# Powered chain hoist on an overhead rail, for coal-mine headings

**Who and why**
- Contractors who fit out headings still move pumps, arches and machine parts by hand. They need a motor-driven chain hoist that runs along a rail, with its control box, and one length of rail to start on.
- They repair it themselves, underground, with hand tools.
- 40 a year, built to order. Middle price: cost counts, but after safety.

**What it must do**
- Lift 1000 kg and pass a 125 % test; give way in a jam before twice the rated load.
- Lift at least 1.5 m, at 1.8 m/min or more.
- Travel under power at 10 m/min or more, fully loaded, up slopes of 12°, on wet and dusty rail.
- Run at least 2 m on one length of rail.
- Cross joints where two lengths differ by 1° in slope.
- Hold still when power fails; stop safely at every end of travel, even if a sensor fails.
- Duty group M3, running a quarter of the time.

**Size and mass**
- At most 500 mm wide and 1000 mm long.
- Raised hook's seat within 400 mm of the rail's underside; apart from chain, hook and hanging leads, nothing lower than 350 mm.
- At most 130 kg without rail. It goes onto a hung rail from the sides, in units under 50 kg.

**Must fit**
- Rail: 155 mm deep, under 4 m long; hung by 15 mm lugs, with a 36 mm hole at mid-length and 24 mm holes at the ends.
- Supply: 380 V three-phase trailing cable, 1200 W continuous.
- Firedamp: group I, flameproof to IEC 60079-1, with intrinsically safe field circuits. The mine's methane monitor must be able to stop it.

**Maker**
- A general machine builder with cutting, machining, welding, gear cutting and painting, and suppliers for castings, forgings, mouldings, heat treatment and electronics.

**Design reasoning**

## What the slope and the load ask for

With about 100 kg of machine, climbing 12° takes 1100 × 9.81 × sin 12° = 2.2 kN. The load pulls 9.81 kN. A five-pocket wheel for 10 × 30 chain has its link hinges on a 48.8 mm radius, so lifting takes 9.81 × 48.8 = 479 N m, and the test 598 N m. Grade 80 chain breaks at 126 kN, 12.8 times the load.

## Choices that set the layout

| Question | Chosen | Rejected, and why |
|---|---|---|
| Grip on the rail | Pinions on toothed racks | Friction wheels need tan 12° = 0.21 on every wheel; wet, dusty steel can give 0.1 |
| Motors | Flat frameless motors in our own flameproof housings | A usual flameproof induction motor is about 250 mm long; each side has (500 − 268)/2 = 116 mm |
| Hoist reduction | Small planetary unit, then two spur stages | One planetary unit for 770 N m scales to 76 × ∛(770/80) = 162 mm across; its radius of 81 exceeds the 77 mm from rail to hoist axis |
| Control box | On a tray hinged between two trolleys | Under the hoist it blocks the hook; on a rigid frame a 1° joint lifts the far end 673 × tan 1° = 12 mm |

## Sharing the flange between teeth and wheels

The rail is welded from plate and bar, 155 deep and 236 wide. It passes between trolley plates 244 apart with 4 mm each side. Module 5 racks, 64 wide, lie at the flange's edges. Wheels can't run on teeth, so they reach over to bright strips 20 wide beside the racks. The length is 220 rack pitches, rounded down to 3455, so the pitch carries on into the next rail.

The load fall hangs 65.8 mm left of the trolley's datum, between wheels at −103 and +59. On a level rail the left wheels take 9.81 × 124.8/162 = 7.6 kN, or 3.8 kN each; with the trolley's weight I use 4 kN. At the web, 38 mm away and spread over 76 mm, the 12 mm flange sees 4000 × 38/(76 × 12²/6) = 83 MPa.

A milled block fills each side from 56 to 122 mm off centre, so the axles overhang it by only 12 mm to the strip's middle. It also holds the inner gear bearings. Each axle in it has a 1 mm eccentric journal, which sets the tooth depth. The mesh can sink 1.25 mm; a 1° hump takes 107 × 55/162 × tan 1° = 0.63 mm.

Four bronze rollers under the flange stop the trolley tipping when the drives push into a buffer.

## Pulling along the rail

Each side has a 2.4 N m motor and 76/12 × 55/13 = 26.8 of reduction to a 13-tooth pinion. Two sides keep the trolley square. After 7 % losses they pull 2 × 2.4 × 26.8 × 0.93/0.0325 = 3.7 kN, against 2.2 kN plus rolling drag. At 1700 rpm the speed is 0.216 m/s. Two 4 N m brakes hold 6.6 kN. At twice rated torque the motors push at most 2 × 4.8 × 26.8/0.0325 = 7.9 kN; two rubber buffers of 380 N/mm then give 10 mm.

## Lifting through the wheel

The motor sits on the near side. A 25:1 planetary unit drives a shaft through the hollow chain wheel to gears on the far side: 66/14, then 36/14, making 303 in all. The pinion floats in its bush and divides the load between two lay gears, which are timed by slots and holes.

| Lift | Needed | Available |
|---|---|---|
| Rated torque | 479 N m | 560 N m |
| Test torque | 598 N m | 750 N m |
| Brake, at the motor | 479/303 = 1.6 N m | 4 N m |

The slip clutch sits between the magnets and the shaft that the brake holds. If it lay beyond the brake, a slipping lining would drop the load. Its force is 220 N: 2 × 0.3 × 220 × 0.0229 = 3.0 N m; it is set to 2.95 on test.

At each end of lift a sprung striker plate leaves its sensor. If that fails, the hook block or an enlarged end link meets a solid stripper block. The end link hits harder, as the load adds to the motor's push; I estimate 25.5 kN, still to be tested. The stripper's nearer dowel takes 25.5 × 65/36 = 46 kN, or 293 MPa in double shear on 10 mm.

## Keeping flame inside

Every motor is its own enclosure, with joints at least 12.5 mm long and blind screw holes. The box has 12 mm walls, a 22.5 mm flame path and twenty cover screws. At an assumed 1 MPa the cover, resting freely on screw rows 130 mm apart, sees 0.75 × 130²/12² = 88 MPa. The terminal chamber's 5.5 mm lid, on rows 112 apart, sees 0.75 × 112²/5.5² = 311 MPa, over the 235 of its S235; it must be thicker.

## Making forty a year

At this volume I cut housings and blocks from solid and spare the casting patterns.

| Pieces | Material | Process and what it asks |
|---|---|---|
| Flanges, notch fillers, side and idle plates, lugs, cheeks, strikers, tray back | S355 | Laser-cut; seats and threads follow in one setting or a jig |
| Web, racks, strips, buffer brackets | S355 | Sawn stock; rack teeth milled |
| Bearing blocks, gear covers, hoist gear case, chain guide | S355 | Milled; each pocket must open where a cutter can reach it |
| Motor housings, cap, hoist and cable barrels, cable boss, clutch nut | S355 | Turned; housing and cap seats bored after welding |
| Spacer and tow sleeves | S355 | Precision tube; the drive trolley's pair faced to length |
| Wheels, axles, rotor shafts, clutch drum, chain pin | 42CrMo4 | Turned |
| Stripper, hook block | 42CrMo4 | Milled |
| Gears, geared shafts, chain wheel | 16MnCr5 | Turned, toothed or pocketed, case-hardened, ground |
| Anti-lift rollers | Phosphor bronze | Turned |
| Box, terminal chamber, tray ends, gussets, pressure ring | S235 | Laser-cut, tray ends bent; chamber sawn from hollow section |
| Chassis | Aluminium 5052 | Laser-cut |
| Striker springs | Stainless 304 | Coiled |
| Label plates | Brass, stainless 304 | Laser-cut |
| Control board | FR4 | Etched and populated |

Bought: chain, hook, motor sets, brakes, encoders, planetary unit, clutch linings and spring, bearings, supply, drives, contactor, fuses, braking resistor, barrier, terminals, glands, lamp, sensors, buffers and fasteners.

## Leads and stopping

Each motor has one hybrid cable, sealed in the piece that holds its stator, so no lead crosses a joint. Motor, lamp and mains cables end in a terminal chamber above the box. Limit switches, pendant and methane contact enter the bottom as intrinsically safe circuits. The pendant itself is still to be chosen. Emergency stop and methane contact drop one relay, which feeds the contactor, the drives' safe-torque-off inputs and the brakes. A welded contactor therefore defeats neither of the others. A welded relay would defeat all three, so it must be doubled and monitored; the model has one.

## Onto a hung rail

Each trolley side is built complete. The near side goes over the rail, the hoist slides in, then the brake cap, the far side and the idle trolley's plates follow. The tray with its box is lifted between them and the studs go through. Rollers, chain, hook and lamp come last. Clutch linings wear, so the nut is reset on a torque rig; the cap comes off and the rotor is drawn out to reach it.

Where a second rail joins on, the two brackets at the joint come off with their buffers. An open notch there would still stop the trolley, as its switch would face 10.5 mm of air with a range of 5. So each bracket carries on its back a steel filler, 39.5 × 12 × 8, for the notch at its end. Two M4 screws hold it in the notch, in threads that every rail has from the start, as it can't be drilled in firedamp. Grease keeps these from rusting while they stand empty; it is cleaned out before the screws go in with thread lock, as a loose one would strike the switch.

## Check against the brief

| Target | Verdict |
|---|---|
| 1000 kg, 125 % test | Torque met, 750 against 598 N m; structure to be tested (side plates estimated at 145 MPa at rated load) |
| Gives way before twice the load | Load fall: calculated 1.76 times, as 770 N m on the shortest arm, 44.5 mm, is 17.3 kN; to be tested. Slack fall: missed at the lower stop, where the load adds to the motor's push, an estimated 25.5 kN. The hoist drive must push downward with less torque, its braking torque unchanged, and the lower stop needs a stiff buffer that takes the rotor's momentum only after the sensor has tripped. Together they must hold the push under 2 × 9.81 − 9.81 = 9.81 kN, still to be worked out and tested |
| Lift and speed | Met: 1.72 against 1.5 m, 2.2 against 1.8 m/min; full lift needs a rail about 2.1 m up |
| Travel speed, run | Met: 13 against 10 m/min, 2.39 against 2 m between buffers |
| 12° slope | Pull met; wheel loads on the slope, and wet and dusty running, to be tested |
| 1° joint | Mesh depth met: 0.63 of 1.25 mm. Pitch missed in a dip: the end lugs touch first, 247 mm up, and hold the racks (247 − 25) × tan 1° = 3.9 mm apart, where 0.75 belongs and backlash is 1.0. Lugs and rail ends must be cut back above the racks, and the gap set there. Buffers and switches let the trolley pass once the joint's two brackets are off and its two notches filled: the switch then has 120.5 − 118 = 2.5 mm to the steel, within its range of 5. The outer ends of the joined run must keep their buffers and notches |
| Holds without power | Met: spring-applied brakes on all motors, 4 against 1.6 N m on the hoist, 6.6 against 2.2 kN on the slope |
| Stops with a failed sensor | Not shown: the buffers' 10 mm is for a steady push, and the moving mass adds up to 1100 × 0.216²/2 = 26 J, besides the rotors' share. Their stroke must be worked out, then tested; the lower lift stop waits for its buffer |
| M3, quarter-time duty | To be tested; hoist tooth flanks are estimated at up to 1440 MPa, near the 1500 or so of case-hardened steel, so their life must be worked out first |
| 500 wide, 1000 long | Met: 438, 885 over the wheels |
| Hook 400, machine 350 below rail | Met without the chain bag: 355, 300; with it, still to be shown |
| 130 kg; units under 50 kg | Estimated 100 kg; heaviest unit, tray with box, 35 kg; to be weighed |
| Rail and lugs | Met: 155 deep, 3455 long, 36 and 24 mm holes |
| 380 V, 1200 W | About (1000 + 72)/0.9 = 1190 W; to be measured; the 125 % lift takes less, 598/(303 × 0.86) × 230 = 530 W at the motor |
| Group I protection | To be certified, once the terminal chamber's lid is thicker |
| Methane stop | Wired to drop the stop relay; open until that relay is doubled |
| Hand-tool repair | Missed in part: rollers, chain and whole units come off with hand tools, but pressed bearings and clutch setting need a workshop. So spare units with bearings fitted, and a whole hoist motor with its clutch set and its rotor already in the brake, go with each contractor's first hoist for swapping underground, at extra cost, if the buyer agrees, who has still to be asked; the load must be set down first, as the brake comes out with the motor |
| Middle price | Not costed; parts and hours must be priced before release |

The tightest trade-off is the clutch. It slips at 770 N m, just above the drive's 750, so its setting leaves little room for wear: 220 × (20/770)/40 = 0.14 mm uses it up. The drive's limit must come down toward the test's 598 N m, and a reset interval be worked out. The slack chain hangs free, with no bag, which saves room but needs a clear floor. A bag must hold it, or it trips people and snags as the hoist travels; where it fits above the 350 mm line, clear of the hook, has to be worked out.

## Loose chain and a hard lower stop

The model that follows doesn't have the chain bag and the softer lower stop yet. Both hold up its release, as do the chamber lid, the stop relay and the rail's ends.

design.py (build123d, millimetres) builds the pieces and their assembly, and ends with product, the parts list, where each made piece names the folder of its shop programs. Its other words: bodies: what moves as one, the first standing still; joins: how the copies of a body hold; joints: a tree, each at 0 in the pose drawn; stops: copies that meet at the end of a range; loops: pins that close a linkage; couples: gears, screws, belts and cables; springs: their two ends; cables: drawn only; order: each copy with the way it comes from, and how far; show: about six seconds of the product at work; stands: false if it is held, hung or bolted down; mounted: what a wall, door or bench holds; carries: the load of its use; yearly: how many are made in a year; spec: the ratings, loads, sizes and flows of such a product; drives: what moves each axis; tools: tool points with their payload; tolerances: datums, sizes and fits that matter, by piece. Part 1 of 5:

FILE: design.py
"""Rack-driven monorail chain hoist for mines, 1000 kg, with its control box and one length of rail.

Pieces of the two trolleys are built with x along the rail, y up from the rail's underside, and z outward
from the rail's centre plane. Pieces of the control box are built about the box's centre in the same way.
Turned pieces are lists of (diameter, from, to) along z.
"""

import math

from build123d import *


NEAR, FAR = 1, -1
SIDES = (NEAR, FAR)
EDGE = 0.5  # lead-in chamfer of turned pieces
EDGE_BREAK = 0.5  # chamfer on the cut edges of plates that are too large to tumble
TIGHT = 0.02  # a seat that grips an outer ring is so much smaller; half as much for the thin rings under 30
TAP_DRILL = {3: 2.5, 4: 3.3, 5: 4.2, 6: 5, 8: 6.8, 10: 8.5}
CLEARANCE = {3: 3.4, 4: 4.5, 5: 5.5, 6: 6.6, 8: 9, 10: 11, 12: 13, 16: 17}
PITCH = {3: 0.5, 4: 0.7, 5: 0.8, 6: 1, 8: 1.25, 10: 1.5}


def seat_for(ring):
    return ring - (TIGHT if ring > 30 else TIGHT / 2)


def polar(radius, angle, centre=(0, 0)):
    return centre[0] + radius * math.cos(math.radians(angle)), centre[1] + radius * math.sin(math.radians(angle))


def ring_of(radius, count, start=0, centre=(0, 0)):
    return [polar(radius, start + k * 360 / count, centre) for k in range(count)]


def corners(half_x, half_y, centre=(0, 0)):
    return [(centre[0] + i * half_x, centre[1] + j * half_y) for i in (-1, 1) for j in (-1, 1)]


def bearing_to(a, b):
    return math.degrees(math.atan2(b[1] - a[1], b[0] - a[0]))


# Rail
RAIL_Z, RAIL_MID = 800, 480  # underside over the floor; middle, from the drive trolley
RAIL_DEPTH, RAIL_WIDTH, TOP_T, WEB_T, FOOT_T = 155, 236, 15, 12, 12
WEB_H = RAIL_DEPTH - TOP_T - FOOT_T
RACK_MODULE, RACK_TEETH, RACK_H = 5, 220, 18
RACK_PITCH = math.pi * RACK_MODULE
RAIL_L = math.floor(RACK_TEETH * RACK_PITCH)
RACK_LINE = FOOT_T + RACK_H - RACK_MODULE  # height of the pitch line
RACK_W, RACK_BACKLASH = 64, 0.8  # with the pinion's 0.2, the teeth may sink 1.25 before they touch at the root
TRACK_W, TRACK_T = 20, 10  # the wheels run on a bright bar (h11) that lies against the rack, their flanges beside it
TRACK_H = FOOT_T + TRACK_T
RACK_SPAN = RAIL_WIDTH / 2 - RACK_W, RAIL_WIDTH / 2
TRACK = RACK_SPAN[0] - TRACK_W, RACK_SPAN[0]
PLUG_WELD_D, PLUG_WELD_PITCH, PLUG_WELDS_A_ROW = 16, 300, 12  # under each rack and track strip
LUG_W, LUG_H, LUG_T, LUG_R, LUG_HOLE, LUG_HOLE_H = 102, 102, 15, 35, 36, 74
END_LUG_W, END_LUG_TOP, END_LUG_HOLE, END_LUG_HOLE_AT = 95, 30, 24, (-26, 50)
BRACKET_LEG, BRACKET_T, BRACKET_L, BRACKET_HOLES = 70, 9, 300, corners(12.5, 96, (42.5, 0))
BUFFER_D, BUFFER_H, BUFFER_PLATE_T, BUFFER_DROP = 50, 30, 2.5, 35  # a pair meets the edges of a trolley's plates, and gives 10 under the drives' peak
BUFFER_FACE = RAIL_L / 2 - BRACKET_LEG - BUFFER_H
NOTCH_L, NOTCH_DEPTH, NOTCH_R, NOTCH_LEAD = 40, 8, 5, 10  # the limit switches lose the flange's edge here
FILLER_PLAY, FILLER_SCREW, FILLER_HOLES, FILLER_THREAD_L = 0.5, 4, [(-10, 0), (10, 0)], 10  # fillers close the notches where rails join; until then each waits on the back of its buffer bracket

# Drive trolley
PLATE_IN, PLATE_T = 122, 12
PLATE_OUT = PLATE_IN + PLATE_T
CASE_AT, CASE_W, CASE_H, CASE_R = (-4, 85), 158, 148, 40
LOBES = [(-82, 34), (-115, 1), (-115, -66), (-60, -72), (70, -72), (110, -62), (110, 0), (72, 36)]
LOBE_R, HOIST_PLATE_R, WHEEL_EAR_R = 6, 72, 15
WINDOW = [(8, -3), (24, -1), (42, -10), (42, -34), (26, -15)]
STUDS, STUD_D = [(-92, -48), (92, -48)], 16  # tightened to 100 N m, on sleeves that are faced to the length of the hoist between the plates
ROLLERS, ROLLER_D = [(-72, -13), (72, -13)], 24
SLEEVE_D, TOW_SLEEVE_D = 25, 28  # the two that the tray hangs on bear the drives' whole push
WHEEL_D, WHEEL_FLANGE_D, FLANGE_PLAY = 52, 58, 1.5
WHEEL_H, WHEEL_FLANGE_AT = TRACK_H + WHEEL_D / 2, TRACK[0] - FLANGE_PLAY
AXLES = [(-102, WHEEL_H), (60, WHEEL_H)]  # the left one stands on an ear of the plate, so that the load hangs inside the wheelbase
ECCENTRIC = 1  # turning an axle raises or lowers the pinion: it sets the depth of mesh, and takes up the wear of tread and track
WHEELS = [(x - ECCENTRIC, y) for x, y in AXLES]
SWITCHES, SWITCH_D, SWITCH_L, SWITCH_PROUD = [(-94, 4), (92, 4)], 12, 35, 1.5
WHEEL_BEARING = 31.5, 49  # 3203. The track pushes a wheel inward, so its shoulder lies outboard and its circlip inboard
WHEEL = [(WHEEL_FLANGE_D, 25.5, WHEEL_FLANGE_AT), (WHEEL_D, WHEEL_FLANGE_AT, 51)], [(seat_for(40), 25.5, WHEEL_BEARING[1]), (35, WHEEL_BEARING[1], 51)]
BLOCK_IN = 56  # the block that holds both axles reaches over the rack to here
AXLE_SOCKET_D, AXLE_SOCKET_DEPTH, AXLE_SCREW, AXLE_THREAD_L = 18, 6, 10, 16  # the shank takes the shear and locates the block, the screw holds the collar down
AXLE_END = PLATE_IN + AXLE_SOCKET_DEPTH - 0.5
AXLE_JOURNAL = [(17, 28.5, 30.4), (16.2, 30.4, WHEEL_BEARING[0]), (17, *WHEEL_BEARING), (22, WHEEL_BEARING[1], 51)]
AXLE_SHANK = [(28, AXLE_JOURNAL[-1][2], BLOCK_IN), (AXLE_SOCKET_D - 0.03, BLOCK_IN, AXLE_END)]
AXLE_FLATS, ROLLER_FLATS, FLAT_L, ROLLER_THREAD_END = 24, 19, 10, 129
ROLLER = [(ROLLER_D, 98, 110)], [(14, 98, 110)]
ROLLER_AXLE = [(13.95, 94.5, 96.7), (13.4, 96.7, 97.8), (13.95, 97.8, 110.2), (22, 110.2, PLATE_IN), (16, PLATE_IN, 155)]

# Gears are (module, teeth, profile shift)
RACK_PINION, OUTPUT_GEAR, LAY_PINION, LAY_GEAR, MOTOR_PINION = (RACK_MODULE, 13, 0.3), (1.5, 55, -0.3), (1.5, 13, 0.3), (1, 76, -0.3), (1, 12, 0.3)
LOAD_GEAR, HOIST_LAY_PINION, HOIST_LAY_GEAR, HOIST_PINION = (2, 36, -0.3), (2, 14, 0.3), (1.25, 66, -0.3), (1.25, 14, 0.3)  # up to 1440 MPa on the flanks at 1000 kg
BACKLASH = 0.04  # of the module, on each wheel


def tip_d(gear):
    return gear[0] * (gear[1] + 2 + 2 * gear[2])


def centres(a, b):
    return a[0] * (a[1] + b[1]) / 2


def third_corner(a, to_a, b, to_b):
    """The point at those distances from a and b, left of the line from a to b."""
    base = math.dist(a, b)
    return polar(to_a, bearing_to(a, b) + math.degrees(math.acos((to_a**2 + base**2 - to_b**2) / (2 * to_a * base))), a)


# Travel gearing
PINION_AT = (4, RACK_LINE + RACK_MODULE * (RACK_PINION[1] / 2 + RACK_PINION[2]))
MOTOR_AT = (10, 76)
LAY_AT = third_corner(PINION_AT, centres(OUTPUT_GEAR, LAY_PINION), MOTOR_AT, centres(LAY_GEAR, MOTOR_PINION))
BLOCK_RIM, BLOCK_EAR, BLOCK_BLEND, BLOCK_SCREWS, DOWEL_D = 22, 9, 12, [(-48, WHEEL_H), (38, 100), (-4, 112)], 6
PINION_ROOM_D, PINION_ROOM_AT, END_SHOULDER, END_LIP = 82, 73, 70, 2.5
MAIN_AT = PLATE_OUT - 14  # each shaft is located by its end bearing in the block; its main bearing, a 6204 or 4202, floats in the side plate
PLATE_SEATS, LAY_ROOM = [(PINION_AT, 47.01), (LAY_AT, 35.01)], (36, MAIN_AT - 0.3)
BLOCK_SEATS = [(PINION_AT, 32, END_SHOULDER - 10), (LAY_AT, 30, END_SHOULDER - 9)]  # place, outside and inner face of the end bearings, a 6201 and a 6200
BORE_CLIPS, CLIP_PLAY = {30: (31.4, 1.2, 3), 32: (33.7, 1.2, 3.2), 40: (42.5, 1.75, 3.9)}, 0.1  # DIN 472: groove, thickness, width
RACK_PINION_SHAFT = [(11.9, 57, 58.9), (11.5, 58.9, 60), (12.01, 60, END_SHOULDER), (17, END_SHOULDER, 76), (tip_d(RACK_PINION), 76, 116), (26, 116, MAIN_AT), (20.01, MAIN_AT, PLATE_OUT),
                     (19.5, PLATE_OUT, 141), (15.2, 141, 142.1), (16, 142.1, 144)]
OUTPUT_HEX, LAY_HEX, HEX_PLAY, BROACH_STOCK = 17, 12, 0.08, 0.2
OUTPUT_GEAR_BLANK = [(26, PLATE_OUT, 135), (tip_d(OUTPUT_GEAR), 135, 144)], [(OUTPUT_HEX, PLATE_OUT, 141), (28, 141, 144)]
LAY_SHAFT = [(9.9, 58, 59.9), (9.6, 59.9, 61), (10.01, 61, END_SHOULDER), (14.5, END_SHOULDER, MAIN_AT), (15.01, MAIN_AT, PLATE_OUT), (16.5, PLATE_OUT, 134.5), (tip_d(LAY_PINION), 134.5, 144.8),
             (13.8, 144.8, 148.8), (11.5, 148.8, 149.9), (11.9, 149.9, 151)]
LAY_GEAR_BLANK = [(tip_d(LAY_GEAR), 144.8, 150.8)], [(LAY_HEX, 144.8, 148.8), (24, 148.8, 150.8)]
MOTOR_PINION_BLANK = [(tip_d(MOTOR_PINION), 144.5, 151.5), (9.02, 151.5, 168)]
KEY_W, KEY_L, KEY_AT, KEY_FLOOR, KEY_ROOF, KEYWAY_END = 3, 10, 161, 2.7, 5.9, 167.5  # DIN 6885 A 3 x 3 x 10 on a shaft of 9
RUN_OUT = 12.4, 166.5, 169
COVER_FLOOR, COVER_OUT, COVER_EDGE_R = 151.5, 155, 3
# Flameproof joints to IEC 60079-1, group I: 12.5 long without their chamfers, 8 to any screw hole, 3 of metal under and round a blind one; the shaft's gland is 0.3 wider than the shaft
COVER_DISH, COVER_DISH_D, COVER_SPIGOT, COVER_BOSS, COVER_BOSS_D = 157, 95, 165, 172, 36
FLAME_BORE, FLAME_GAP, FLAME_END = 15.2, 0.3, COVER_FLOOR + EDGE + 13
FRONT_RELIEF_D, FRONT_BEARING = 24, (FLAME_END + 0.5, FLAME_END + 7.5)  # the seat's shoulder touches the outer ring alone
COVER_SCREWS = [(49, 149), (10, 149), (-29, 149), (-58, 145), (-70, 120), (-70, 87), (-70, 46), (-44, 23), (60, 29), (66, 117)]
COVER_SPIGOT_D, HOUSING_THREAD_L, BRAKE_THREAD_L, TUBE_THREAD_L, BLIND_THREAD_L = 99.96, 10, 4.5, 14, 5.5
COVER_DOWELS = [(-72, 67), (30, 150)]
PLUGS, PLUG_D = [(-36, 128), (-55, 56)], 8
COVER_ROOMS = [(MOTOR_AT, 61), (PINION_AT, 44.5), (LAY_AT, 40.5), (PLUGS[1], 10), (AXLES[1], 10)]

# Motor, the same three times, at the depths of the travel drives
STATOR_D, STATOR_BORE, STACK, WINDING, MAGNET_D, ROTOR_D = 100, 75, (COVER_SPIGOT + 0.5, 180.5), 4.5, 73.8, 62
BRAKE_D, BRAKE, BRAKE_PCD, BRAKE_FLAT, BRAKE_SCREW_SUNK, ENCODER_AT = 62, (184, 204), 54, 5, 3.5, 180
ROTOR_FRONT, ROTOR_SOCKET = [(FLAME_BORE - FLAME_GAP, COVER_FLOOR, FRONT_BEARING[0]), (15.01, *FRONT_BEARING)], [(9, COVER_FLOOR, 170)]
ROTOR_REAR = [(11.96, ENCODER_AT, BRAKE[1]), (9.99, BRAKE[1], 210)]  # it slides into the brake's hub and the rear bearing
ROTOR_FACE = FRONT_BEARING[1] + 0.5
ROTOR_SHAFT = [*ROTOR_FRONT, (19, FRONT_BEARING[1], ROTOR_FACE), (ROTOR_D - 0.04, ROTOR_FACE, ENCODER_AT), *ROTOR_REAR]
STEP_D, STEP_TOP, CAP_D, CAP_TOP, BOSS_D, BOSS_H = 120, 190, 76, 214, 20, 5
CAP_EDGE_R, BOSS_EDGE_R = 2.5, 4
BARREL_D, BARREL_AXIS, BARREL_END, BARREL_SEAM = 52, 186, 89, (50.5, 80, 82)
HOUSING_BORES = [(STATOR_D, COVER_OUT, STACK[1]), (96, STACK[1], 186), (66, 186, BRAKE[1]), (seat_for(22), BRAKE[1], 210.3), (15, 210.3, 211.3)]
HOUSING_SCREW_R, ROOT_GAP = (STATOR_D + STEP_D) / 4, 0.5
GLAND_THREAD, GLAND_DRILL, GLAND_DEPTH, GLAND_STUB, GLAND_L, MOTOR_CABLE_D = (24, 1.5), 22.5, 14, 12, 48, 9

# Slip clutch of the hoist, between the magnets and the shaft that the brake holds
# Its nut is set on test so that it slips at 2.95 N m, 160 percent of the rated load, and is reset as the linings wear; one turn is 40 N of the spring's 220, or 0.55 N m
CLUTCH_BORE, CLUTCH_DISC, LINING_D, LINING_T, PRESSURE_T, TAB_W = 52, (ROTOR_FACE, 176.5), (40, 51.5), 1, 2, 6
CLUTCH_SHAFT = [*ROTOR_FRONT, (19, FRONT_BEARING[1], CLUTCH_DISC[0]), (CLUTCH_BORE - 0.08, *CLUTCH_DISC), (19, CLUTCH_DISC[1], ENCODER_AT), *ROTOR_REAR]
CLUTCH_DRUM = [(ROTOR_D - 0.04, 159, ENCODER_AT)], [(CLUTCH_BORE, 159, CLUTCH_DISC[1] + LINING_T), (36, CLUTCH_DISC[1] + LINING_T, ENCODER_AT)]
WAVE_D, WAVE_T, WAVE_H, WAVE_TURNS, WAVES = (43.5, 51.6), 0.6, 4.6, 3, 4  # 10.1 high when free
PRESSURE_AT = CLUTCH_DISC[0] - LINING_T - PRESSURE_T
CLUTCH_THREAD, CLUTCH_THREAD_END, CLUTCH_NUT_T = (54, 1), 168, 6  # the nut has 1.2 of travel each way for the linings' scatter, and 1.2 more for their wear
CLUTCH_THREAD_CORE, CLUTCH_CORE_END = CLUTCH_THREAD[0] - CLUTCH_THREAD[1], CLUTCH_THREAD_END + 1.5 * CLUTCH_THREAD[1]
CLUTCH_NUT_SPAN = PRESSURE_AT - WAVE_H - CLUTCH_NUT_T, PRESSURE_AT - WAVE_H
CLUTCH_NUT = [(CLUTCH_THREAD[0], *CLUTCH_NUT_SPAN)], [(39, *CLUTCH_NUT_SPAN)]
SPANNER_HOLES, SPANNER_HOLE, NUT_LOCK_AT, NUT_LOCK_L = ring_of(23, 2), (3.5, 3.5), sum(CLUTCH_NUT_SPAN) / 2, 4  # for a pin spanner; two set screws with brass tips lock the nut

# Hoist
HOIST_AT, HOIST_SHIFT, ENTRY_ANGLE = (-17, -77), PLATE_IN - COVER_BOSS, 232  # its motor lies further in than the travel motors


def hoist_deep(steps):
    return [(d, a + HOIST_SHIFT, b + HOIST_SHIFT) for d, a, b in steps]


def by_lays(along, across):
    """A place about the chain wheel's axis, along and across the line of the two lay shafts."""
    return polar(across, LAY_ANGLE + 90, polar(along, LAY_ANGLE))


HOIST_FLANGE_D, HOIST_FLANGE_TOP, HOIST_CAP_D, HOIST_CAP_TOP, HOIST_BOSS_D, HOIST_SCREW_R = 130, 140, 100, 166, 28, 60
HOIST_BARREL_D, HOIST_BARREL_AXIS, HOIST_BARREL_END, HOIST_COLLAR_D, HOIST_COLLAR_L = 34, 152, 84, 42, 9
SKIRT_D, SKIRT_FLOOR = 108, COVER_DISH + HOIST_SHIFT  # the cap's skirt holds the stator, and goes through the side plate into the barrel
HOIST_CAP_BORES = [(STATOR_D, SKIRT_FLOOR + 0.5, STACK[1] + HOIST_SHIFT), *hoist_deep([HOUSING_BORES[1], (82, *HOUSING_BORES[2][1:]), *HOUSING_BORES[3:]])]
HOIST_SCREWS = ring_of(HOIST_SCREW_R, 6, ENTRY_ANGLE + 30)
CHEEK_IN, CHEEK_OUT, CHEEK_R, CHEEK_LUG = 26, 46, 54, 10
CHEEK_SEAT, CHEEK_LIP, CHEEK_LIP_D, MAIN_BEARING_AT = 55.01, 42.2, 48, 29  # H7 for a bearing 6006: its outer ring bears a standing load, so it slides in, and the two lips hold the wheel with 0.4 of end play
REDUCER_D, REDUCER_TOP, REDUCER_RATIO = 76, 100, 25
REDUCER_SCREWS, TUBE_SCREWS = ring_of(33.5, 4, 0), ring_of(45, 4, 45)
TUBE_WALL_AT = COVER_FLOOR + HOIST_SHIFT
HOIST_TUBE = [(104, CHEEK_OUT, 103), (2 * (2 * HOIST_SCREW_R - SKIRT_D / 2), 103, PLATE_IN)], [(REDUCER_D + 0.05, CHEEK_OUT, TUBE_WALL_AT), (14, TUBE_WALL_AT, PLATE_IN)]  # its screws lie in the middle of the flange's wall
GUIDE_STAYS, GUIDE_DOWEL = [polar(77, 26), polar(77, 135)], polar(77, 38)
STRIPPER_STAY, STRIPPER_DOWELS, STAY_SUNK = (0, -64), [(-18, -65), (18, -65)], (14, 9)
STAY_DOWEL_D, DOWEL_LUG = 10, 11  # hardened: the end link can strike the stripper with 25.5 kN, which puts 46 kN on the nearer dowel, 295 MPa in double shear
STAY_DOWEL_SEAT = STAY_DOWEL_D - 1.5 * TIGHT  # m6 in P7 keeps the dowels in the far cheek; the near one is H7
GUIDE_R, GUIDE_OUT_R, GUIDE_TOP, GUIDE_SIDE, GUIDE_END, GUIDE_DROP, GUIDE_GROOVE_R, GROOVE_W = 56.5, 86, 74.5, 83, 142, 24, 67, 13
STRIPPER_W, STRIPPER_R, STRIPPER_TOP, STRIPPER_BOTTOM, BLADE_T, BLADE_W, BLADE_R = 148, 57, -41, -73, 10, 36, 31.5
FALL_X, THROAT, THROAT_LEAD = 47, [(15, 37), (40, GROOVE_W)], 3  # each fall passes a cross: one arm for the flat links, one for the upright ones
STRIKER_SPAN, STRIKER_W, STRIKER_LOBES, STRIKER_T, STRIKER_TRAVEL = (-42, 32), 49, (40, 65), 8, 8
HOOK_CROSS = [(27, 49), (52, 25)]  # the loaded fall may lean 15 degrees any way, and still bears on the stripper alone
SLACK_CROSS = [(26, 37), (51, 20)]  # it must stop the end link, and its fall carries no load
STRIKER_AT = STRIPPER_BOTTOM - STRIKER_TRAVEL - STRIKER_T
STRIKER_PINS, STRIKER_PIN_D, SPRING_POCKET = [(20, -18), (20, 18)], 5, (9.5, 12)
STRIKER_THREAD, STRIKER_THREAD_SPAN = 4, (-8, -2)  # the pins end flush with the strikers, so that the hook block lands on the plate
SPRING_WIRE, SPRING_D, SPRING_COILS, SPRING_FREE, SPRING_L = 0.7, 8.6, 9, 32, STRIKER_TRAVEL + SPRING_POCKET[1]
LIFT_SWITCHES = [(-13, -88), (13, -88)]  # each sees the edge of its striker at rest, and loses it after 5 of travel
LAY_ANGLE, LAY_R = 28, centres(LOAD_GEAR, HOIST_LAY_PINION)
HOIST_LAYS = ring_of(LAY_R, 2, LAY_ANGLE)
GEAR_ROOM_R, GEAR_CASE_R, GEAR_FLOOR, CASE_EAR, CASE_EAR_L, CASE_BLEND = 43.5, 47.5, 106, 9, 42, 11
CASE_EARS = [(-9, 52), (9, -52)]  # along and across the line of the lay shafts; each has a dowel between two bolts
CASE_EAR_BOLTS = [(along + k * CASE_EAR_L / 2, across) for along, across in CASE_EARS for k in (-1, 1)]
CASE_BOLTS, CASE_DOWELS = ([by_lays(*at) for at in places] for places in (CASE_EAR_BOLTS, CASE_EARS))
CASE_PLUG_AT, CASE_PLUG_THREAD_L = 90, 6
NEEDLE_BORE, NEEDLE_OD, NEEDLE_L, NEEDLE_NEEDLE, NEEDLE_N, NEEDLE_WALL = 18, 24, 12, 2, 24, 1.0  # BK1812
NEEDLE_SEAT = NEEDLE_OD - 2 * TIGHT
BUSH_BORE, BUSH_D, BUSH_L, PINION_FLOAT = 10, 14, 10, 0.4  # the pinion floats in its bush, and so shares the load between the lay gears
LOAD_HEX, HOIST_LAY_HEX, DRIVE_HEX = 26, 19, 13
LOAD_HEX_SPAN, LOAD_CLIP, RIM_D = (42, 83), (83, 84.3), 110
CHAIN_WHEEL = [(30.01, -42, -MAIN_BEARING_AT), (36, -MAIN_BEARING_AT, -25), (RIM_D, -25, -6), (59, -6, 6), (RIM_D, 6, 25), (36, 25, MAIN_BEARING_AT), (30.01, MAIN_BEARING_AT, 42),
               (29.8, *LOAD_HEX_SPAN), (23.9, *LOAD_CLIP), (25, LOAD_CLIP[1], 86)], [(16, -42, 86)]
POCKETS, POCKET_L, POCKET_W, POCKET_FLOOR, POCKET_WALL, POCKET_FLARE = 5, 51, 35, 39.3, 2, 41  # the flanks lean as a link swings in about its neighbour, and stand 2.5 over its middle
POCKET_LAG = 0.4  # degrees; the load draws the links toward the flanks on its side
LOAD_TEETH_AT = 47.5  # the teeth pass over the lay shafts' thrust washers, also at the end of the chain wheel's play
LOAD_GEAR_BLANK = [(38, 42, LOAD_TEETH_AT), (tip_d(LOAD_GEAR), LOAD_TEETH_AT, LOAD_HEX_SPAN[1])], [(LOAD_HEX, *LOAD_HEX_SPAN)]
HOIST_LAY_SHAFT = [(17.99, 35.5, 47), (tip_d(HOIST_LAY_PINION), 47, 84), (21.8, 84, 105), (17.99, 105, 116.5)]
HOIST_LAY_GEAR_BLANK = [(28, 84, 87), (tip_d(HOIST_LAY_GEAR), 87, 105)], [(HOIST_LAY_HEX, 84, 105)]
# Timing of the two lay shafts: a slot in each shaft's end and a hole in each gear lie in line with a tooth and a corner of the hexagon, and the teeth are hobbed from them
TIMING_SLOT, TIMING_SLOT_DEPTH, TIMING_HOLE_AT, TIMING_HOLE_D = (12, 3), 2, (28, 0), 5
PINION_SHAFT = [(14.9, -65.7, 86.5), (tip_d(HOIST_PINION), 86.5, 104.5), (BUSH_D - 1, 104.5, 105.7), (BUSH_BORE - PINION_FLOAT, 105.7, 113)]  # 0.6 of end float, between the reducer and the bush
DRIVE_HEX_END = -46

# Load chain 10 x 30, grade 80. Links hinge about the end bars of the flat links.
CHAIN_D, CHAIN_P, CHAIN_W, CHAIN_PLAY = 10, 30, 34, 0.05
END_LINK = 13, 39, 45  # wire, pitch and width of the last link, which passes no cross and works the lower limit's striker
CHAIN_R = 48.8  # circle of the hinges on a five-pocket wheel
HOOK_FALL, FLOOR_BEND_R, PLANE_LINKS = 356, 140, 45
TAIL = [(255, -14), (305, -32), (355, -40), (410, -45), (470, -53), (520, -66), (572, -95), (600, -150), (590, -215), (562, -272), (525, -312), (475, -337), (430, -353), (300, -400)]
TAIL_LINKS = 24

# Hook block, from the centre of the last link's lower end bar
HOOK_BLOCK_W, HOOK_BLOCK_T, HOOK_BLOCK, HOOK_BLOCK_R, HOOK_SHOULDER_R = 48, 36, (-53, 15), 3, 3.5
HOOK_BLOCK_TAPER = [(14, HOOK_BLOCK[0]), (21, -46), (HOOK_BLOCK_W / 2, -22)]
HOOK_WINDOW_W, HOOK_WINDOW, HOOK_WINDOW_R, HOOK_SLOT_W, HOOK_SLOT_FLOOR, HOOK_HOLE, CHAIN_PIN_H = 35, (-42, -20), 3.2, 12, -17, 15.5, 1
# From where the hook block meets one striker to where the end link meets the other; under a rail as low as this one the hook lands sooner
LIFT_RANGE = HOOK_BLOCK[1] - HOOK_FALL - STRIKER_AT, (PLANE_LINKS + TAIL_LINKS - POCKETS) * CHAIN_P - CHAIN_D - HOOK_FALL + STRIKER_AT
CHAIN_PIN = [(18, -22, -18), (11.95, -18, 18.2), (11.5, 18.2, 19.3), (11.95, 19.3, 21.5)]
CHAIN_PIN_HOLE, HOOK_SEAT, HOOK_TURN = 12, -155, 25
HOOK_SPINE = [(0, 76, 10, 10), (2, 58, 11, 10), (13, 40, 13, 11), (28, 20, 15, 12), (34, -2, 15, 12), (26, -23, 15, 12), (5, -34, 15, 12), (-18, -28, 13, 11), (-31, -11, 10, 9), (-36, 8, 7, 7), (-43, 27, 3, 4)]
LATCH_PIVOT, LATCH_TIP = (-14, 58), (-27, 10)

# Idle trolley
IDLE_X, IDLE_W, IDLE_TOP, IDLE_SHOULDER, IDLE_TIP, IDLE_R, IDLE_BASE = 673, 146, 70, -48, -106, 5, 102
IDLE_WHEELS = [(IDLE_X + k * IDLE_BASE / 2, WHEEL_H) for k in (-1, 1)]
IDLE_T, IDLE_THREAD_L = 10, 18
IDLE_OUT = PLATE_IN + IDLE_T
IDLE_AXLE = [*AXLE_JOURNAL, (28, AXLE_JOURNAL[-1][2], PLATE_IN), (AXLE_SOCKET_D - 0.03, PLATE_IN, AXLE_END)]  # it reaches over the rack, since a wheel can't run on the teeth
IDLE_STUDS, IDLE_STUD_D, IDLE_SLEEVE_D = [(IDLE_X - IDLE_BASE / 2, -38), (IDLE_X, -82), (IDLE_X + IDLE_BASE / 2, -38)], 12, 18
TRAVEL_RANGE = RAIL_MID - BUFFER_FACE - LOBES[1][0], RAIL_MID + BUFFER_FACE - IDLE_X - IDLE_W / 2

# Tray
BOX_AT = (432, -199)
TRAY_L, TRAY_W, TRAY_TOP, TRAY_BOTTOM, BACK_T, END_T, END_BEND_R, LEDGE = 424, 137, -132, -280, 8, 6, 8, 45
TRAY_LEFT, TRAY_RIGHT = BOX_AT[0] - TRAY_L / 2, BOX_AT[0] + TRAY_L / 2
TRAY_EYES, TRAY_EYE_D, TRAY_EYE_R = [STUDS[1], IDLE_STUDS[2]], TOW_SLEEVE_D + 0.6, 24
TRAY_CROOKS, TRAY_CROOK_R = [(700, -116), (666, -150), (188, -153)], 24  # the inside corners of the two arms, which bear 7.9 kN
TRAY_OUTLINE = [(TRAY_LEFT, TRAY_BOTTOM), (TRAY_RIGHT, TRAY_BOTTOM), (TRAY_RIGHT, -228), (752, -192), (752, -60), (740, -34), (704, -36), *TRAY_CROOKS[:2], (TRAY_RIGHT, -150), (TRAY_RIGHT, TRAY_TOP),
                (TRAY_LEFT, TRAY_TOP), (TRAY_LEFT, -153), TRAY_CROOKS[2], (150, -110), (136, -52), (98, -30), (80, -60), (90, -82), (96, -122), (111, -150), (111, -186), (TRAY_LEFT, -228)]
CABLE_CLIP_AT = (270, -190)  # a P-clip holds the four switches' leads behind the tray
CLIP_D, CLIP_W, CLIP_T, CLIP_LINER, CLIP_BEND, CLIP_HOLE, CLIP_HX, CLIP_END, CLIP_RUN, CLIP_ARC, CLIP_WIDE = 8, 12, 0.8, 1.5, 1.5, 5.3, 12.5, 18.5, 4.7, 281, 14.4
TRAY_R, TOW_HOLE_AT, TOW_HOLE, LAMP_PIN = 3, (734, -170), 18, (122, -174)
GUSSET_L, GUSSET_W, GUSSET_TOP = 80, 68, -157
COLLAR_D, COLLAR_W = 48, 15

# Control box, about its centre; z counts forward from the rail's centre plane
BOX_L, BOX_H, BOX_BACK, BOX_FRONT, WALL, FRAME_T, FRONT_T = 332, 150, BACK_T / 2, 128, 12, 16, 12
FRAME_AT = BOX_FRONT - FRONT_T - FRAME_T
BOX_DEPTH = FRAME_AT - BOX_BACK
BOX_MID = BOX_BACK + BOX_DEPTH / 2
OPENING, OPENING_R = (276, 104), 6  # leaves a flame path of 22.5 to the cover's chamfer, and 9 to the screw holes
FRONT_SCREWS = [(43 * (k - 3.5), j * 65) for j in (-1, 1) for k in range(8)] + corners(43 * 3.5, 22)
COUNTERBORE, COUNTERBORE_DEPTH, FRONT_THREAD_L = 11, 6, 7.5
LABEL_T, RIVET_D, RIVET_HOLE, RIVET_INSET = 2, 2, 1.9, 4
LABELS = {"Mark plate": ((-97, 33), 66, 41), "Ex plate": ((-90, -44), 80, 16), "Rating plate": ((90, -11), 80, 51)}
FOOT_W, FOOT_L, FOOT_H, FOOT_R, FOOT_SCREWS = 24, 86, 12, 10, (-32, 32)
FOOT_MID = BACK_T / 2 + TRAY_W / 2
EAR_H, EAR_AT = 24, 50
REST_W, REST_AT = 26, 95  # two lugs under the frame that carry the cover while its screws go in
CHAMBER_AT, CHAMBER, CHAMBER_WALL, CHAMBER_R, CHAMBER_H = (8, 60), (200, 100), 8, 12, 28  # hollow section 200 x 100 x 8, with a ledge of 6 before and behind it for its fillet weld
RIM, RIM_T, LID, LID_T = (226, 132), 4.5, (212, 124), 5.5
LID_SCREWS = [(38 * (k - 2.5), j * 56) for j in (-1, 1) for k in range(6)]
ENTRY_H, ENTRY_SPIGOT_D, ENTRY_HOLE, ENTRY_BORE, ENTRY_L = 15, 22, 22.2, 12, 58
# Each cable has an entry or a gland to itself
FINE_PITCH, CABLE_GLANDS = 1.5, {16: (20, 22, 9.5), 12: (16, 19, 6.5)}  # thread: across flats, height, bore
REAR_GLANDS, REAR_GLAND_M, REAR_GLAND_H = (-76, -38, 0), 16, 14
BUSHINGS = {"Bushing": ((28, -20), 30, 24), "Mains bushing": ((72, -22), 20, 14)}  # place, thread, bore
TERMINALS = {"Phase terminals": ((-32, 16), (110, 20, 17)), "Signal terminals": ((-40, -28), (86, 22, 26)), "Mains terminals": ((64, 24), (50, 26, 22))}
TERMINAL_ROWS, EARTH_AT = (11, 19, 3), (31, 32)
RESISTOR_SIZE, RESISTOR_AT, RESISTOR_HOLES = (60, 100, 13), (-122, 0), [(0, -43), (0, 43)]  # on the back wall, which lies on the tray
SUPPLY_SIZE, SUPPLY_AT, SUPPLY_HOLES = (226, 100, 40), (22, 0), corners(106, 43)
TAB_T, POST_H, POST_STUD = 4, 42, 8
CHASSIS, CHASSIS_T = (272, 102), 4
CHASSIS_AT = BOX_BACK + WALL + TAB_T + POST_H
DRIVER_SIZE, DRIVERS, DRIVER_HOLES = (36, 44, 26), [(22 + 40 * k, 29) for k in range(3)], [(-13, 17), (13, -17)]
CONTACTOR_SIZE, CONTACTOR_AT, CONTACTOR_HOLES = (58, 53, 46.5), (35, -24), [(-24, -21.5), (24, 21.5)]
FUSE_SIZE, FUSE_AT, FUSE_HOLES = (45, 42, 20), (97, -26), [(-17.5, -16), (17.5, 16)]
BOARD, BOARD_T, BOARD_AT, BOARD_HOLES, BOARD_POST = (112, 84), 1.6, (-60, 0), corners(52, 38), 25
BOARD_PLUGS = [(41, 33), (-26, 33), (0.5, 33), (34, -33), (25, 33)]  # supply, barrier, drives, stop circuit, brakes and lamp
BARRIER_SIZE, BARRIER_HOLES = (96, 72, 18), [(-43, 0), (43, 0)]  # under the board
SAFE_GLANDS, SAFE_GLAND_M, SAFE_GLAND_AT = [BOARD_AT[0] + 22 * k for k in range(-2, 3)], 12, 75  # in the bottom, for the intrinsically safe leads


def about(centre, places):
    return [(centre[0] + x, centre[1] + y) for x, y in places]


def end_holes(size):
    return [(k * (size[0] / 2 - 5), 0) for k in (-1, 1)]


TERMINAL_SCREWS = [hole for at, size in TERMINALS.values() for hole in about(at, end_holes(size))]
SUPPLY_SCREWS, POSTS = about(SUPPLY_AT, SUPPLY_HOLES[:2]), about(RESISTOR_AT, RESISTOR_HOLES) + about(SUPPLY_AT, SUPPLY_HOLES[2:])
UNIT_SCREWS = [*(hole for at in DRIVERS for hole in about(at, DRIVER_HOLES)), *about(CONTACTOR_AT, CONTACTOR_HOLES), *about(FUSE_AT, FUSE_HOLES), *about(BOARD_AT, BARRIER_HOLES)]
BOARD_SCREWS = about(BOARD_AT, BOARD_HOLES)


# Sketches that several pieces share
def half_outline(outside, inside=(), edge=EDGE, rounds=()):
    """Corners (radius, z) of a turned piece, with its edges broken; those of circlip grooves, and those that get a round, stay sharp."""
    low, high = outside[0][1], outside[-1][2]
    skin = [(d / 2, z) for d, a, b in outside for z in (a, b)]
    hollow = [(d / 2, z) for d, a, b in inside for z in (a, b)]
    if not inside:
        hollow = [(0, low), (0, high)]
    elif inside[-1][2] < high:
        hollow += [(0, inside[-1][2] + 0.3 * inside[-1][0]), (0, high)]  # the drill's point
    loop, out = skin + hollow[::-1], []
    for before, here, after in zip(loop[-1:] + loop, loop, loop[1:] + loop[:1]):
        to_here, to_next = math.dist(before, here), math.dist(here, after)
        convex = (here[0] - before[0]) * (after[1] - here[1]) > (here[1] - before[1]) * (after[0] - here[0])
        if edge and convex and here[0] and here not in rounds and min(to_here, to_next) > 2.2 * edge:
            out += [tuple(h + (o - h) * edge / far for h, o in zip(here, other)) for other, far in ((before, to_here), (after, to_next))]
        else:
            out.append(here)
    return out


def half_section(outside, inside=(), edge=EDGE, rounds=None):
    """rounds gives the radius of each corner that is rounded."""
    with BuildSketch(Plane.XZ) as section:
        Polygon(*half_outline(outside, inside, edge, rounds or ()), align=None)
        for corner, radius in (rounds or {}).items():
            fillet(section.vertices().sort_by_distance((*corner, 0))[0], radius)
    return section.sketch


def gap_flank(gear):
    """One flank of the gap between two teeth as (radius, angle from the gap's middle), as the hob generates it."""
    module, teeth, shift = gear
    pressure, pitch_r, round_r = math.radians(20), module * teeth / 2, 0.25 * module
    half_gap = module * (math.pi / 4 - shift * math.tan(pressure) + BACKLASH / 2)
    depth = module * (1.25 - shift) - round_r
    across = half_gap - depth * math.tan(pressure) - round_r / math.cos(pressure)
    points = []
    for slope in (90, 60, 40, 28):  # the fillet that the hob's corner leaves
        lean = math.radians(slope)
        x, y = depth / math.tan(lean) + round_r * math.cos(lean), pitch_r - depth - round_r * math.sin(lean)
        points.append((math.hypot(x, y), math.atan2(x, y) - (depth / math.tan(lean) - across) / pitch_r))
    base_r, top = pitch_r * math.cos(pressure), tip_d(gear) / 2 + 0.1 * module
    start = max(base_r, points[-1][0]) + 0.25 * module
    for k in range(5):
        radius = start + (top - start) * k / 4
        roll = math.acos(base_r / radius)
        points.append((radius, half_gap / pitch_r + math.tan(roll) - roll - math.tan(pressure) + pressure))
    return points


def tooth_gaps(gear, z):
    """The gaps of an involute gear, 20 degrees; a tooth points along x."""
    flank = [polar(r, math.degrees(a)) for r, a in gap_flank(gear)]
    other = [(x, -y) for x, y in flank]
    with BuildSketch() as gap:
        with BuildLine():
            Spline(*flank)
            Spline(*other)
            Line(flank[0], other[0])
            Polyline(flank[-1], (tip_d(gear) / 2 + gear[0], 0), other[-1])
        make_face()
    return Sketch([Pos(0, 0, z) * Rot(0, 0, (k + 0.5) * 360 / gear[1]) * gap.face() for k in range(gear[1])])


def hexagon(across_flats, z, outside=0):
    """A hexagon with a corner on x; with outside, what lies round it."""
    with BuildSketch(Plane.XY.offset(z)) as section:
        if outside:
            Circle(outside)
        RegularPolygon(across_flats / 2, 6, major_radius=False, mode=Mode.SUBTRACT if outside else Mode.ADD)
    return section.sketch


def discs(places, diameter, z=0):
    with BuildSketch(Plane.XY.offset(z)) as holes:
        with Locations(*places):
            Circle(diameter / 2)
    return holes.sketch


def belt_round(circles, z=0):
    """The outline that a belt takes round circles (centre, radius), given anticlockwise."""
    pairs = list(zip(circles, circles[1:] + circles[:1]))
    normals = [bearing_to(a, b) - math.degrees(math.acos((ra - rb) / math.dist(a, b))) for (a, ra), (b, rb) in pairs]
    with BuildSketch(Plane.XY.offset(z)) as outline:
        with BuildLine():
            for ((a, ra), (b, rb)), normal, following in zip(pairs, normals, normals[1:] + normals[:1]):
                Line(polar(ra, normal, a), polar(rb, normal, b))
                ThreePointArc(polar(rb, normal, b), polar(rb, normal + (following - normal) % 360 / 2, b), polar(rb, following, b))
        make_face()
    return outline.sketch


def blind_taps(places, thread, length, plane):
    """Blind tapped holes that go down from the plane: thread, three more pitches of tap drill, and the drill's point."""
    drill, depth = TAP_DRILL[thread], length + 3 * PITCH[thread]
    with BuildPart() as hole:
        with BuildSketch(Plane.XZ):
            Polygon((0, 0), (0, -depth - 0.3 * drill), (drill / 2, -depth), (drill / 2, -length), (thread / 2, -length), (thread / 2, 0), align=None)
        revolve(axis=Axis.Z)
    return [plane.location * Pos(*at) * hole.part for at in places]


def countersinks(places, thread, z, way):
    """Seats for ISO 10642 heads in the face at z; way is the direction into the metal."""
    head = 2.24 * thread / 2 + 0.1
    with BuildPart() as cone:
        with BuildSketch(Plane.XZ):
            Polygon((0, z), (head, z), (0, z + way * head), align=None)
        revolve(axis=Axis.Z)
    return [Pos(*at) * cone.part for at in places]


def mouths(part, diameter, z):
    """The round edges of that size at that height."""
    return [edge for edge in part.edges().filter_by(GeomType.CIRCLE) if abs(2 * edge.radius - diameter) < 0.1 and abs(edge.arc_center.Z - z) < 0.01]


def cut_edges(plate):
    """The edges of a flat plate's two faces."""
    lower, *_, upper = plate.edges().group_by(Axis.Z)
    return lower + upper


def spanner_flats(collar, across_flats):
    """What is milled off both sides of a collar."""
    diameter, start, end = collar
    with BuildPart() as waste:
        with Locations(*[(k * (across_flats + diameter) / 2, 0, start) for k in (-1, 1)]):
            Box(diameter, diameter, min(FLAT_L, end - start), align=(Align.CENTER, Align.CENTER, Align.MIN))
    return waste.part


def from_below(z):
    """A plane at z whose holes go up; its y runs against the piece's."""
    return Plane((0, 0, z), x_dir=(1, 0, 0), z_dir=(0, 0, -1))


def flipped(places):
    return [(x, -y) for x, y in places]


# Rail
def make_top_flange():
    with BuildPart() as flange:
        Box(RAIL_L, RAIL_WIDTH, TOP_T)
        chamfer(cut_edges(flange), EDGE_BREAK)
    return flange.part


def make_web():
    with BuildPart() as web:
        Box(RAIL_L, WEB_H, WEB_T)
        chamfer(web.edges().filter_by(Axis.Y), EDGE_BREAK)
    return web.part


NOTCHES = [SWITCHES[0][0] + TRAVEL_RANGE[0] + NOTCH_LEAD - RAIL_MID, SWITCHES[1][0] + TRAVEL_RANGE[1] - NOTCH_LEAD - RAIL_MID]
BUFFER_SCREWS = [(k * (RAIL_L / 2 - BRACKET_LEG + x), y) for k in (-1, 1) for x, y in BRACKET_HOLES]
PLUG_WELDS = [(PLUG_WELD_PITCH * (k - (PLUG_WELDS_A_ROW - 1) / 2), side * sum(span) / 2) for side in SIDES for span in (RACK_SPAN, TRACK) for k in range(PLUG_WELDS_A_ROW)]


def make_lower_flange():
    with BuildPart() as flange:
        with BuildSketch():
            Rectangle(RAIL_L, RAIL_WIDTH)
            with Locations(*[(x, RAIL_WIDTH / 2) for x in NOTCHES]):
                RectangleRounded(NOTCH_L, 2 * NOTCH_DEPTH, NOTCH_R, mode=Mode.SUBTRACT)
        extrude(amount=FOOT_T)
        chamfer(cut_edges(flange), EDGE_BREAK)
        extrude(discs(PLUG_WELDS, PLUG_WELD_D), FOOT_T, mode=Mode.SUBTRACT)  # the welds fill these, but are not drawn
        chamfer(mouths(flange, PLUG_WELD_D, 0), EDGE_BREAK)
        extrude(discs(BUFFER_SCREWS, 10), FOOT_T, mode=Mode.SUBTRACT)  # M10
        notch_floor = Plane((0, RAIL_WIDTH / 2 - NOTCH_DEPTH, FOOT_T / 2), x_dir=(1, 0, 0), z_dir=(0, 1, 0))
        add(blind_taps([(x + along, 0) for x in NOTCHES for along, _ in FILLER_HOLES], FILLER_SCREW, FILLER_THREAD_L, notch_floor), mode=Mode.SUBTRACT)
    return flange.part


def make_rack():
    """20 degrees. It ends in the middle of a gap, so that the pitch runs on to the next rail."""
    slope, pitch_line = math.tan(math.radians(20)), RACK_H - RACK_MODULE
    half = RACK_PITCH / 4 + RACK_BACKLASH / 2
    with BuildPart() as rack:
        with Locations((0, RACK_SPAN[0], 0)):
            Box(RAIL_L, RACK_W, RACK_H, align=(Align.CENTER, Align.MIN, Align.MIN))
        with BuildSketch(Plane.XZ):
            with GridLocations(RACK_PITCH, 0, RACK_TEETH + 1, 1):
                Polygon(*[(k * (half + h * RACK_MODULE * slope), pitch_line + h * RACK_MODULE) for k, h in ((-1, -1.25), (1, -1.25), (1, 1.2), (-1, 1.2))], align=None)
        extrude(amount=-RAIL_WIDTH, mode=Mode.SUBTRACT)
    return rack.part


def make_track_strip():
    with BuildPart() as strip:
        Box(RAIL_L, TRACK_W, TRACK_T)
    return strip.part


def make_lug():
    with BuildPart() as lug:
        with BuildSketch() as outline:
            Rectangle(LUG_W, LUG_H, align=(Align.CENTER, Align.MIN))
            fillet(outline.vertices().group_by(Axis.Y)[-1], LUG_R)
            with Locations((0, LUG_HOLE_H)):
                Circle(LUG_HOLE / 2, mode=Mode.SUBTRACT)
        extrude(amount=LUG_T)
    return lug.part


def make_end_lug():
    with BuildPart() as lug:
        with BuildSketch() as outline:
            Polygon((-END_LUG_W, 0), (0, 0), (0, LUG_H), (-END_LUG_TOP, LUG_H), align=None)
            fillet(outline.vertices().group_by(Axis.Y)[-1], 10)
            with Locations(END_LUG_HOLE_AT):
                Circle(END_LUG_HOLE / 2, mode=Mode.SUBTRACT)
        extrude(amount=LUG_T)
    return lug.part


BUFFER_HOLES = [(k * (PLATE_IN + PLATE_OUT) / 2, BUFFER_DROP) for k in (-1, 1)]


def make_buffer_bracket():
    """Angle 70 x 70 x 9, drawn with the leg that lies on the rail at z = 0"""
    with BuildPart() as bracket:
        Box(BRACKET_LEG, BRACKET_L, BRACKET_T, align=(Align.MIN, Align.CENTER, Align.MIN))
        Box(BRACKET_T, BRACKET_L, BRACKET_LEG, align=(Align.MIN, Align.CENTER, Align.MIN))
        extrude(discs(BRACKET_HOLES, CLEARANCE[10]), BRACKET_T, mode=Mode.SUBTRACT)
        extrude(Plane.YZ * discs(BUFFER_HOLES, 10), BRACKET_T, mode=Mode.SUBTRACT)  # M10
        extrude(Plane.YZ * discs(about((0, BUFFER_DROP), FILLER_HOLES), FILLER_SCREW), BRACKET_T, mode=Mode.SUBTRACT)  # M4
    return bracket.part


FILLER_ON_BRACKET = Plane((BRACKET_T + NOTCH_DEPTH, 0, BUFFER_DROP), x_dir=(0, 1, 0), z_dir=(-1, 0, 0))


def make_notch_filler():
    """Drawn with its outer face, which ends flush with the flange's edge, at z = 0"""
    with BuildPart() as filler:
        with BuildSketch(Plane.XZ) as outline:
            Rectangle(NOTCH_L - FILLER_PLAY, NOTCH_DEPTH, align=(Align.CENTER, Align.MIN))
            fillet(outline.vertices().group_by(Axis.Y)[-1], NOTCH_R)
        extrude(amount=FOOT_T / 2, both=True)
        extrude(discs(FILLER_HOLES, CLEARANCE[FILLER_SCREW]), NOTCH_DEPTH, mode=Mode.SUBTRACT)
        add(countersinks(FILLER_HOLES, FILLER_SCREW, 0, 1), mode=Mode.SUBTRACT)
    return filler.part


# Drive trolley
def side_plate_outline():
    with BuildSketch(Plane.XY.offset(PLATE_IN)) as outline:
        Polygon(*LOBES, align=None)
        fillet(outline.vertices(), LOBE_R)
        with Locations(CASE_AT):
            RectangleRounded(CASE_W, CASE_H, CASE_R)
        with Locations(HOIST_AT):
            Circle(HOIST_PLATE_R)
        add(belt_round([(AXLES[0], WHEEL_EAR_R), ((LOBES[1][0] + LOBE_R, LOBES[1][1] - LOBE_R), LOBE_R), ((CASE_AT[0], WHEEL_H), WHEEL_EAR_R)]))
        with BuildSketch(mode=Mode.SUBTRACT) as window:
            Polygon(*WINDOW[::-1], align=None)
            fillet(window.vertices(), 2.5)
    return outline.sketch


def about_hoist(places):
    return about(HOIST_AT, places)


def side_plate_holes(side):
    """(places, diameter, how it is made) of a side plate's holes."""
    holes = [(STUDS, CLEARANCE[STUD_D], "cut"), (ROLLERS, 16.2, "drill"), (AXLES, CLEARANCE[AXLE_SCREW], "drill"), *(([at], seat, "bore") for at, seat in PLATE_SEATS),
             (BLOCK_SCREWS, 8, "tap"), (COVER_SCREWS, 4, "tap"), (COVER_DOWELS, DOWEL_D, "ream")]
    if side == NEAR:
        return holes + [([HOIST_AT], SKIRT_D, "seat"), (about_hoist(HOIST_SCREWS), CLEARANCE[5], "drill")]
    return holes + [(about_hoist(CASE_BOLTS), CLEARANCE[8], "drill"), (about_hoist(CASE_DOWELS), DOWEL_D, "ream"), (SWITCHES, SWITCH_D, "fine")]

def make_near_side_plate(side=NEAR):
    inner = PLATE_IN if side == NEAR else PLATE_OUT
    with BuildPart() as plate:
        extrude(side_plate_outline(), PLATE_T, dir=(0, 0, 1))
        chamfer(cut_edges(plate), EDGE_BREAK)
        for places, diameter, _ in side_plate_holes(side):
            extrude(discs(places, diameter, PLATE_IN), PLATE_T, mode=Mode.SUBTRACT)
        extrude(discs(AXLES, AXLE_SOCKET_D, inner), side * AXLE_SOCKET_DEPTH, mode=Mode.SUBTRACT)
        chamfer([edge for _, seat in PLATE_SEATS for edge in mouths(plate, seat, inner)], EDGE)
    return plate.part


def make_far_side_plate():
    """It lies the same way up as the near plate, so its upper face is the inner one."""
    return make_near_side_plate(FAR)


def make_spacer_sleeve(diameter=SLEEVE_D, stud=STUD_D):
    with BuildPart() as sleeve:
        Cylinder(diameter / 2, 2 * PLATE_IN)
        Hole(CLEARANCE[stud] / 2)
    return sleeve.part


def make_front_tow_sleeve():
    return make_spacer_sleeve(TOW_SLEEVE_D)


def clip_groove(seat, face):
    """The groove of a bore circlip that lies under a bearing's face, as (diameter, from, to)."""
    diameter, thickness, _ = BORE_CLIPS[seat]
    return diameter, face - thickness - CLIP_PLAY, face


def ring_groove(groove, at=(0, 0)):
    diameter, start, end = groove
    with BuildPart() as waste:
        extrude(discs([at], diameter, start), end - start)
    return waste.part


WHEEL_GROOVE = clip_groove(40, WHEEL_BEARING[0])


def make_wheel():
    with BuildPart() as wheel:
        revolve(half_section(*WHEEL), Axis.Z)
        add(ring_groove(WHEEL_GROOVE), mode=Mode.SUBTRACT)
    return wheel.part


def make_wheel_axle():
    """Built about its shank; the wheel's journal lies off that toward -x."""
    with BuildPart() as journal:
        revolve(half_section([*AXLE_JOURNAL[:-1], (*AXLE_JOURNAL[-1][:2], BLOCK_IN - 1)]), Axis.Z)
    with BuildPart() as axle:
        revolve(half_section(AXLE_SHANK), Axis.Z)
        add(spanner_flats(AXLE_SHANK[0], AXLE_FLATS), rotation=(0, 0, 90), mode=Mode.SUBTRACT)
        with Locations((-ECCENTRIC, 0)):
            add(journal.part)
        add(blind_taps([(0, 0)], AXLE_SCREW, AXLE_THREAD_L, Plane.XY.offset(AXLE_END)), mode=Mode.SUBTRACT)
    return axle.part


def make_roller():
    with BuildPart() as roller:
        revolve(half_section(*ROLLER), Axis.Z)
    return roller.part


def make_roller_axle():
    with BuildPart() as axle:
        revolve(half_section(ROLLER_AXLE), Axis.Z)
        add(spanner_flats(ROLLER_AXLE[3], ROLLER_FLATS), mode=Mode.SUBTRACT)
    return axle.part


def block_outline():
    (left, right), (low, *ears) = [(at, WHEEL_EAR_R) for at in AXLES], BLOCK_SCREWS
    with BuildSketch(Plane.XY.offset(BLOCK_IN)) as outline:
        add(belt_round([left, right]))
        add(belt_round([right, *((at, BLOCK_EAR) for at in ears), (LAY_AT, BLOCK_RIM), (low, BLOCK_EAR)]))
        fillet(outline.vertices().sort_by_distance((low[0] - BLOCK_EAR, WHEEL_H + WHEEL_EAR_R, 0))[0], BLOCK_BLEND)
    return outline.sketch


def make_near_bearing_block():
    """Reaches over the rack: it holds both wheels' axles and the end bearings of both shafts, and spreads the wheels' moment over the side plate"""
    thickness = PLATE_IN - BLOCK_IN
    with BuildPart() as block:
        extrude(block_outline(), thickness, dir=(0, 0, 1))
        extrude(discs([PINION_AT], PINION_ROOM_D, PLATE_IN), PINION_ROOM_AT - PLATE_IN, mode=Mode.SUBTRACT)
        extrude(discs([LAY_AT], *LAY_ROOM), PLATE_IN - LAY_ROOM[1], mode=Mode.SUBTRACT)
        for at, seat, face in BLOCK_SEATS:
            extrude(discs([at], seat - 2 * END_LIP, BLOCK_IN), thickness, mode=Mode.SUBTRACT)
            extrude(discs([at], seat_for(seat), BLOCK_IN), END_SHOULDER - BLOCK_IN, mode=Mode.SUBTRACT)
            add(ring_groove(clip_groove(seat, face), at), mode=Mode.SUBTRACT)
        extrude(discs(AXLES, AXLE_SOCKET_D, BLOCK_IN), thickness, mode=Mode.SUBTRACT)
        chamfer([edge for diameter in (AXLE_SOCKET_D, *(seat for _, seat, _ in BLOCK_SEATS)) for edge in mouths(block, diameter, BLOCK_IN) if edge.is_closed], EDGE)
        extrude(discs(BLOCK_SCREWS, CLEARANCE[8], BLOCK_IN), thickness, mode=Mode.SUBTRACT)
    return block.part


def make_far_bearing_block():
    with BuildPart() as block:
        add(mirror(make_near_bearing_block(), Plane.XZ, mode=Mode.PRIVATE))
    return block.part


def geared_shaft(steps, gear, hexagon_flats=0, hexagon_span=()):
    """A shaft whose largest step is hobbed, with a milled hexagon that drives its wheel."""
    _, start, end = max(steps)
    with BuildPart() as shaft:
        revolve(half_section(steps), Axis.Z)
        extrude(tooth_gaps(gear, start), end - start, dir=(0, 0, 1), mode=Mode.SUBTRACT)
        if hexagon_flats:
            extrude(hexagon(hexagon_flats - HEX_PLAY, hexagon_span[0], outside=hexagon_flats), hexagon_span[1] - hexagon_span[0], dir=(0, 0, 1), mode=Mode.SUBTRACT)
    return shaft.part


def gear_wheel(blank, gear):
    """A hobbed wheel with a broached hexagon bore."""
    (_, start, end), (flats, bore_from, bore_to) = max(blank[0]), blank[1][0]
    with BuildPart() as wheel:
        revolve(half_section(blank[0], [(flats - BROACH_STOCK, bore_from, bore_to), *blank[1][1:]]), Axis.Z)
        extrude(hexagon(flats, bore_from), bore_to - bore_from, dir=(0, 0, 1), mode=Mode.SUBTRACT)
        extrude(tooth_gaps(gear, start), end - start, dir=(0, 0, 1), mode=Mode.SUBTRACT)
    return wheel.part


def make_rack_pinion():
    return geared_shaft(RACK_PINION_SHAFT, RACK_PINION, OUTPUT_HEX, RACK_PINION_SHAFT[-3][1:])


def make_output_gear():
    return gear_wheel(OUTPUT_GEAR_BLANK, OUTPUT_GEAR)


def make_lay_shaft():
    return geared_shaft(LAY_SHAFT, LAY_PINION, LAY_HEX, LAY_SHAFT[-3][1:])


def make_lay_gear():
    return gear_wheel(LAY_GEAR_BLANK, LAY_GEAR)


def key_seat(shift=0):
    """The floor of a shaft's keyway, which opens toward x."""
    with BuildSketch(Plane.YZ.offset(KEY_FLOOR)) as floor:
        with Locations((0, KEY_AT + shift)):
            SlotOverall(KEY_L, KEY_W, rotation=90)
    return floor.sketch


def make_motor_pinion():
    with BuildPart() as pinion:
        add(geared_shaft(MOTOR_PINION_BLANK, MOTOR_PINION))
        extrude(key_seat(), KEY_W, dir=(1, 0, 0), mode=Mode.SUBTRACT)
    return pinion.part


HOUSING_SCREWS = ring_of(HOUSING_SCREW_R, 6, 30)
COVER_HOUSING_SCREWS = ring_of(HOUSING_SCREW_R, 6, 30, MOTOR_AT)
FRONT_SEAT, COVER_DOWEL_DEPTH = 28.01, 12  # the 6902 slides in with its rotor
FRONT_BORES = [(FRONT_SEAT, FRONT_BEARING[0]), (FRONT_RELIEF_D, FLAME_END)]


def cover_room():
    with BuildSketch(Plane.XY.offset(PLATE_OUT)) as room:
        for at, radius in COVER_ROOMS:
            with Locations(at):
                Circle(radius)
    return room.sketch
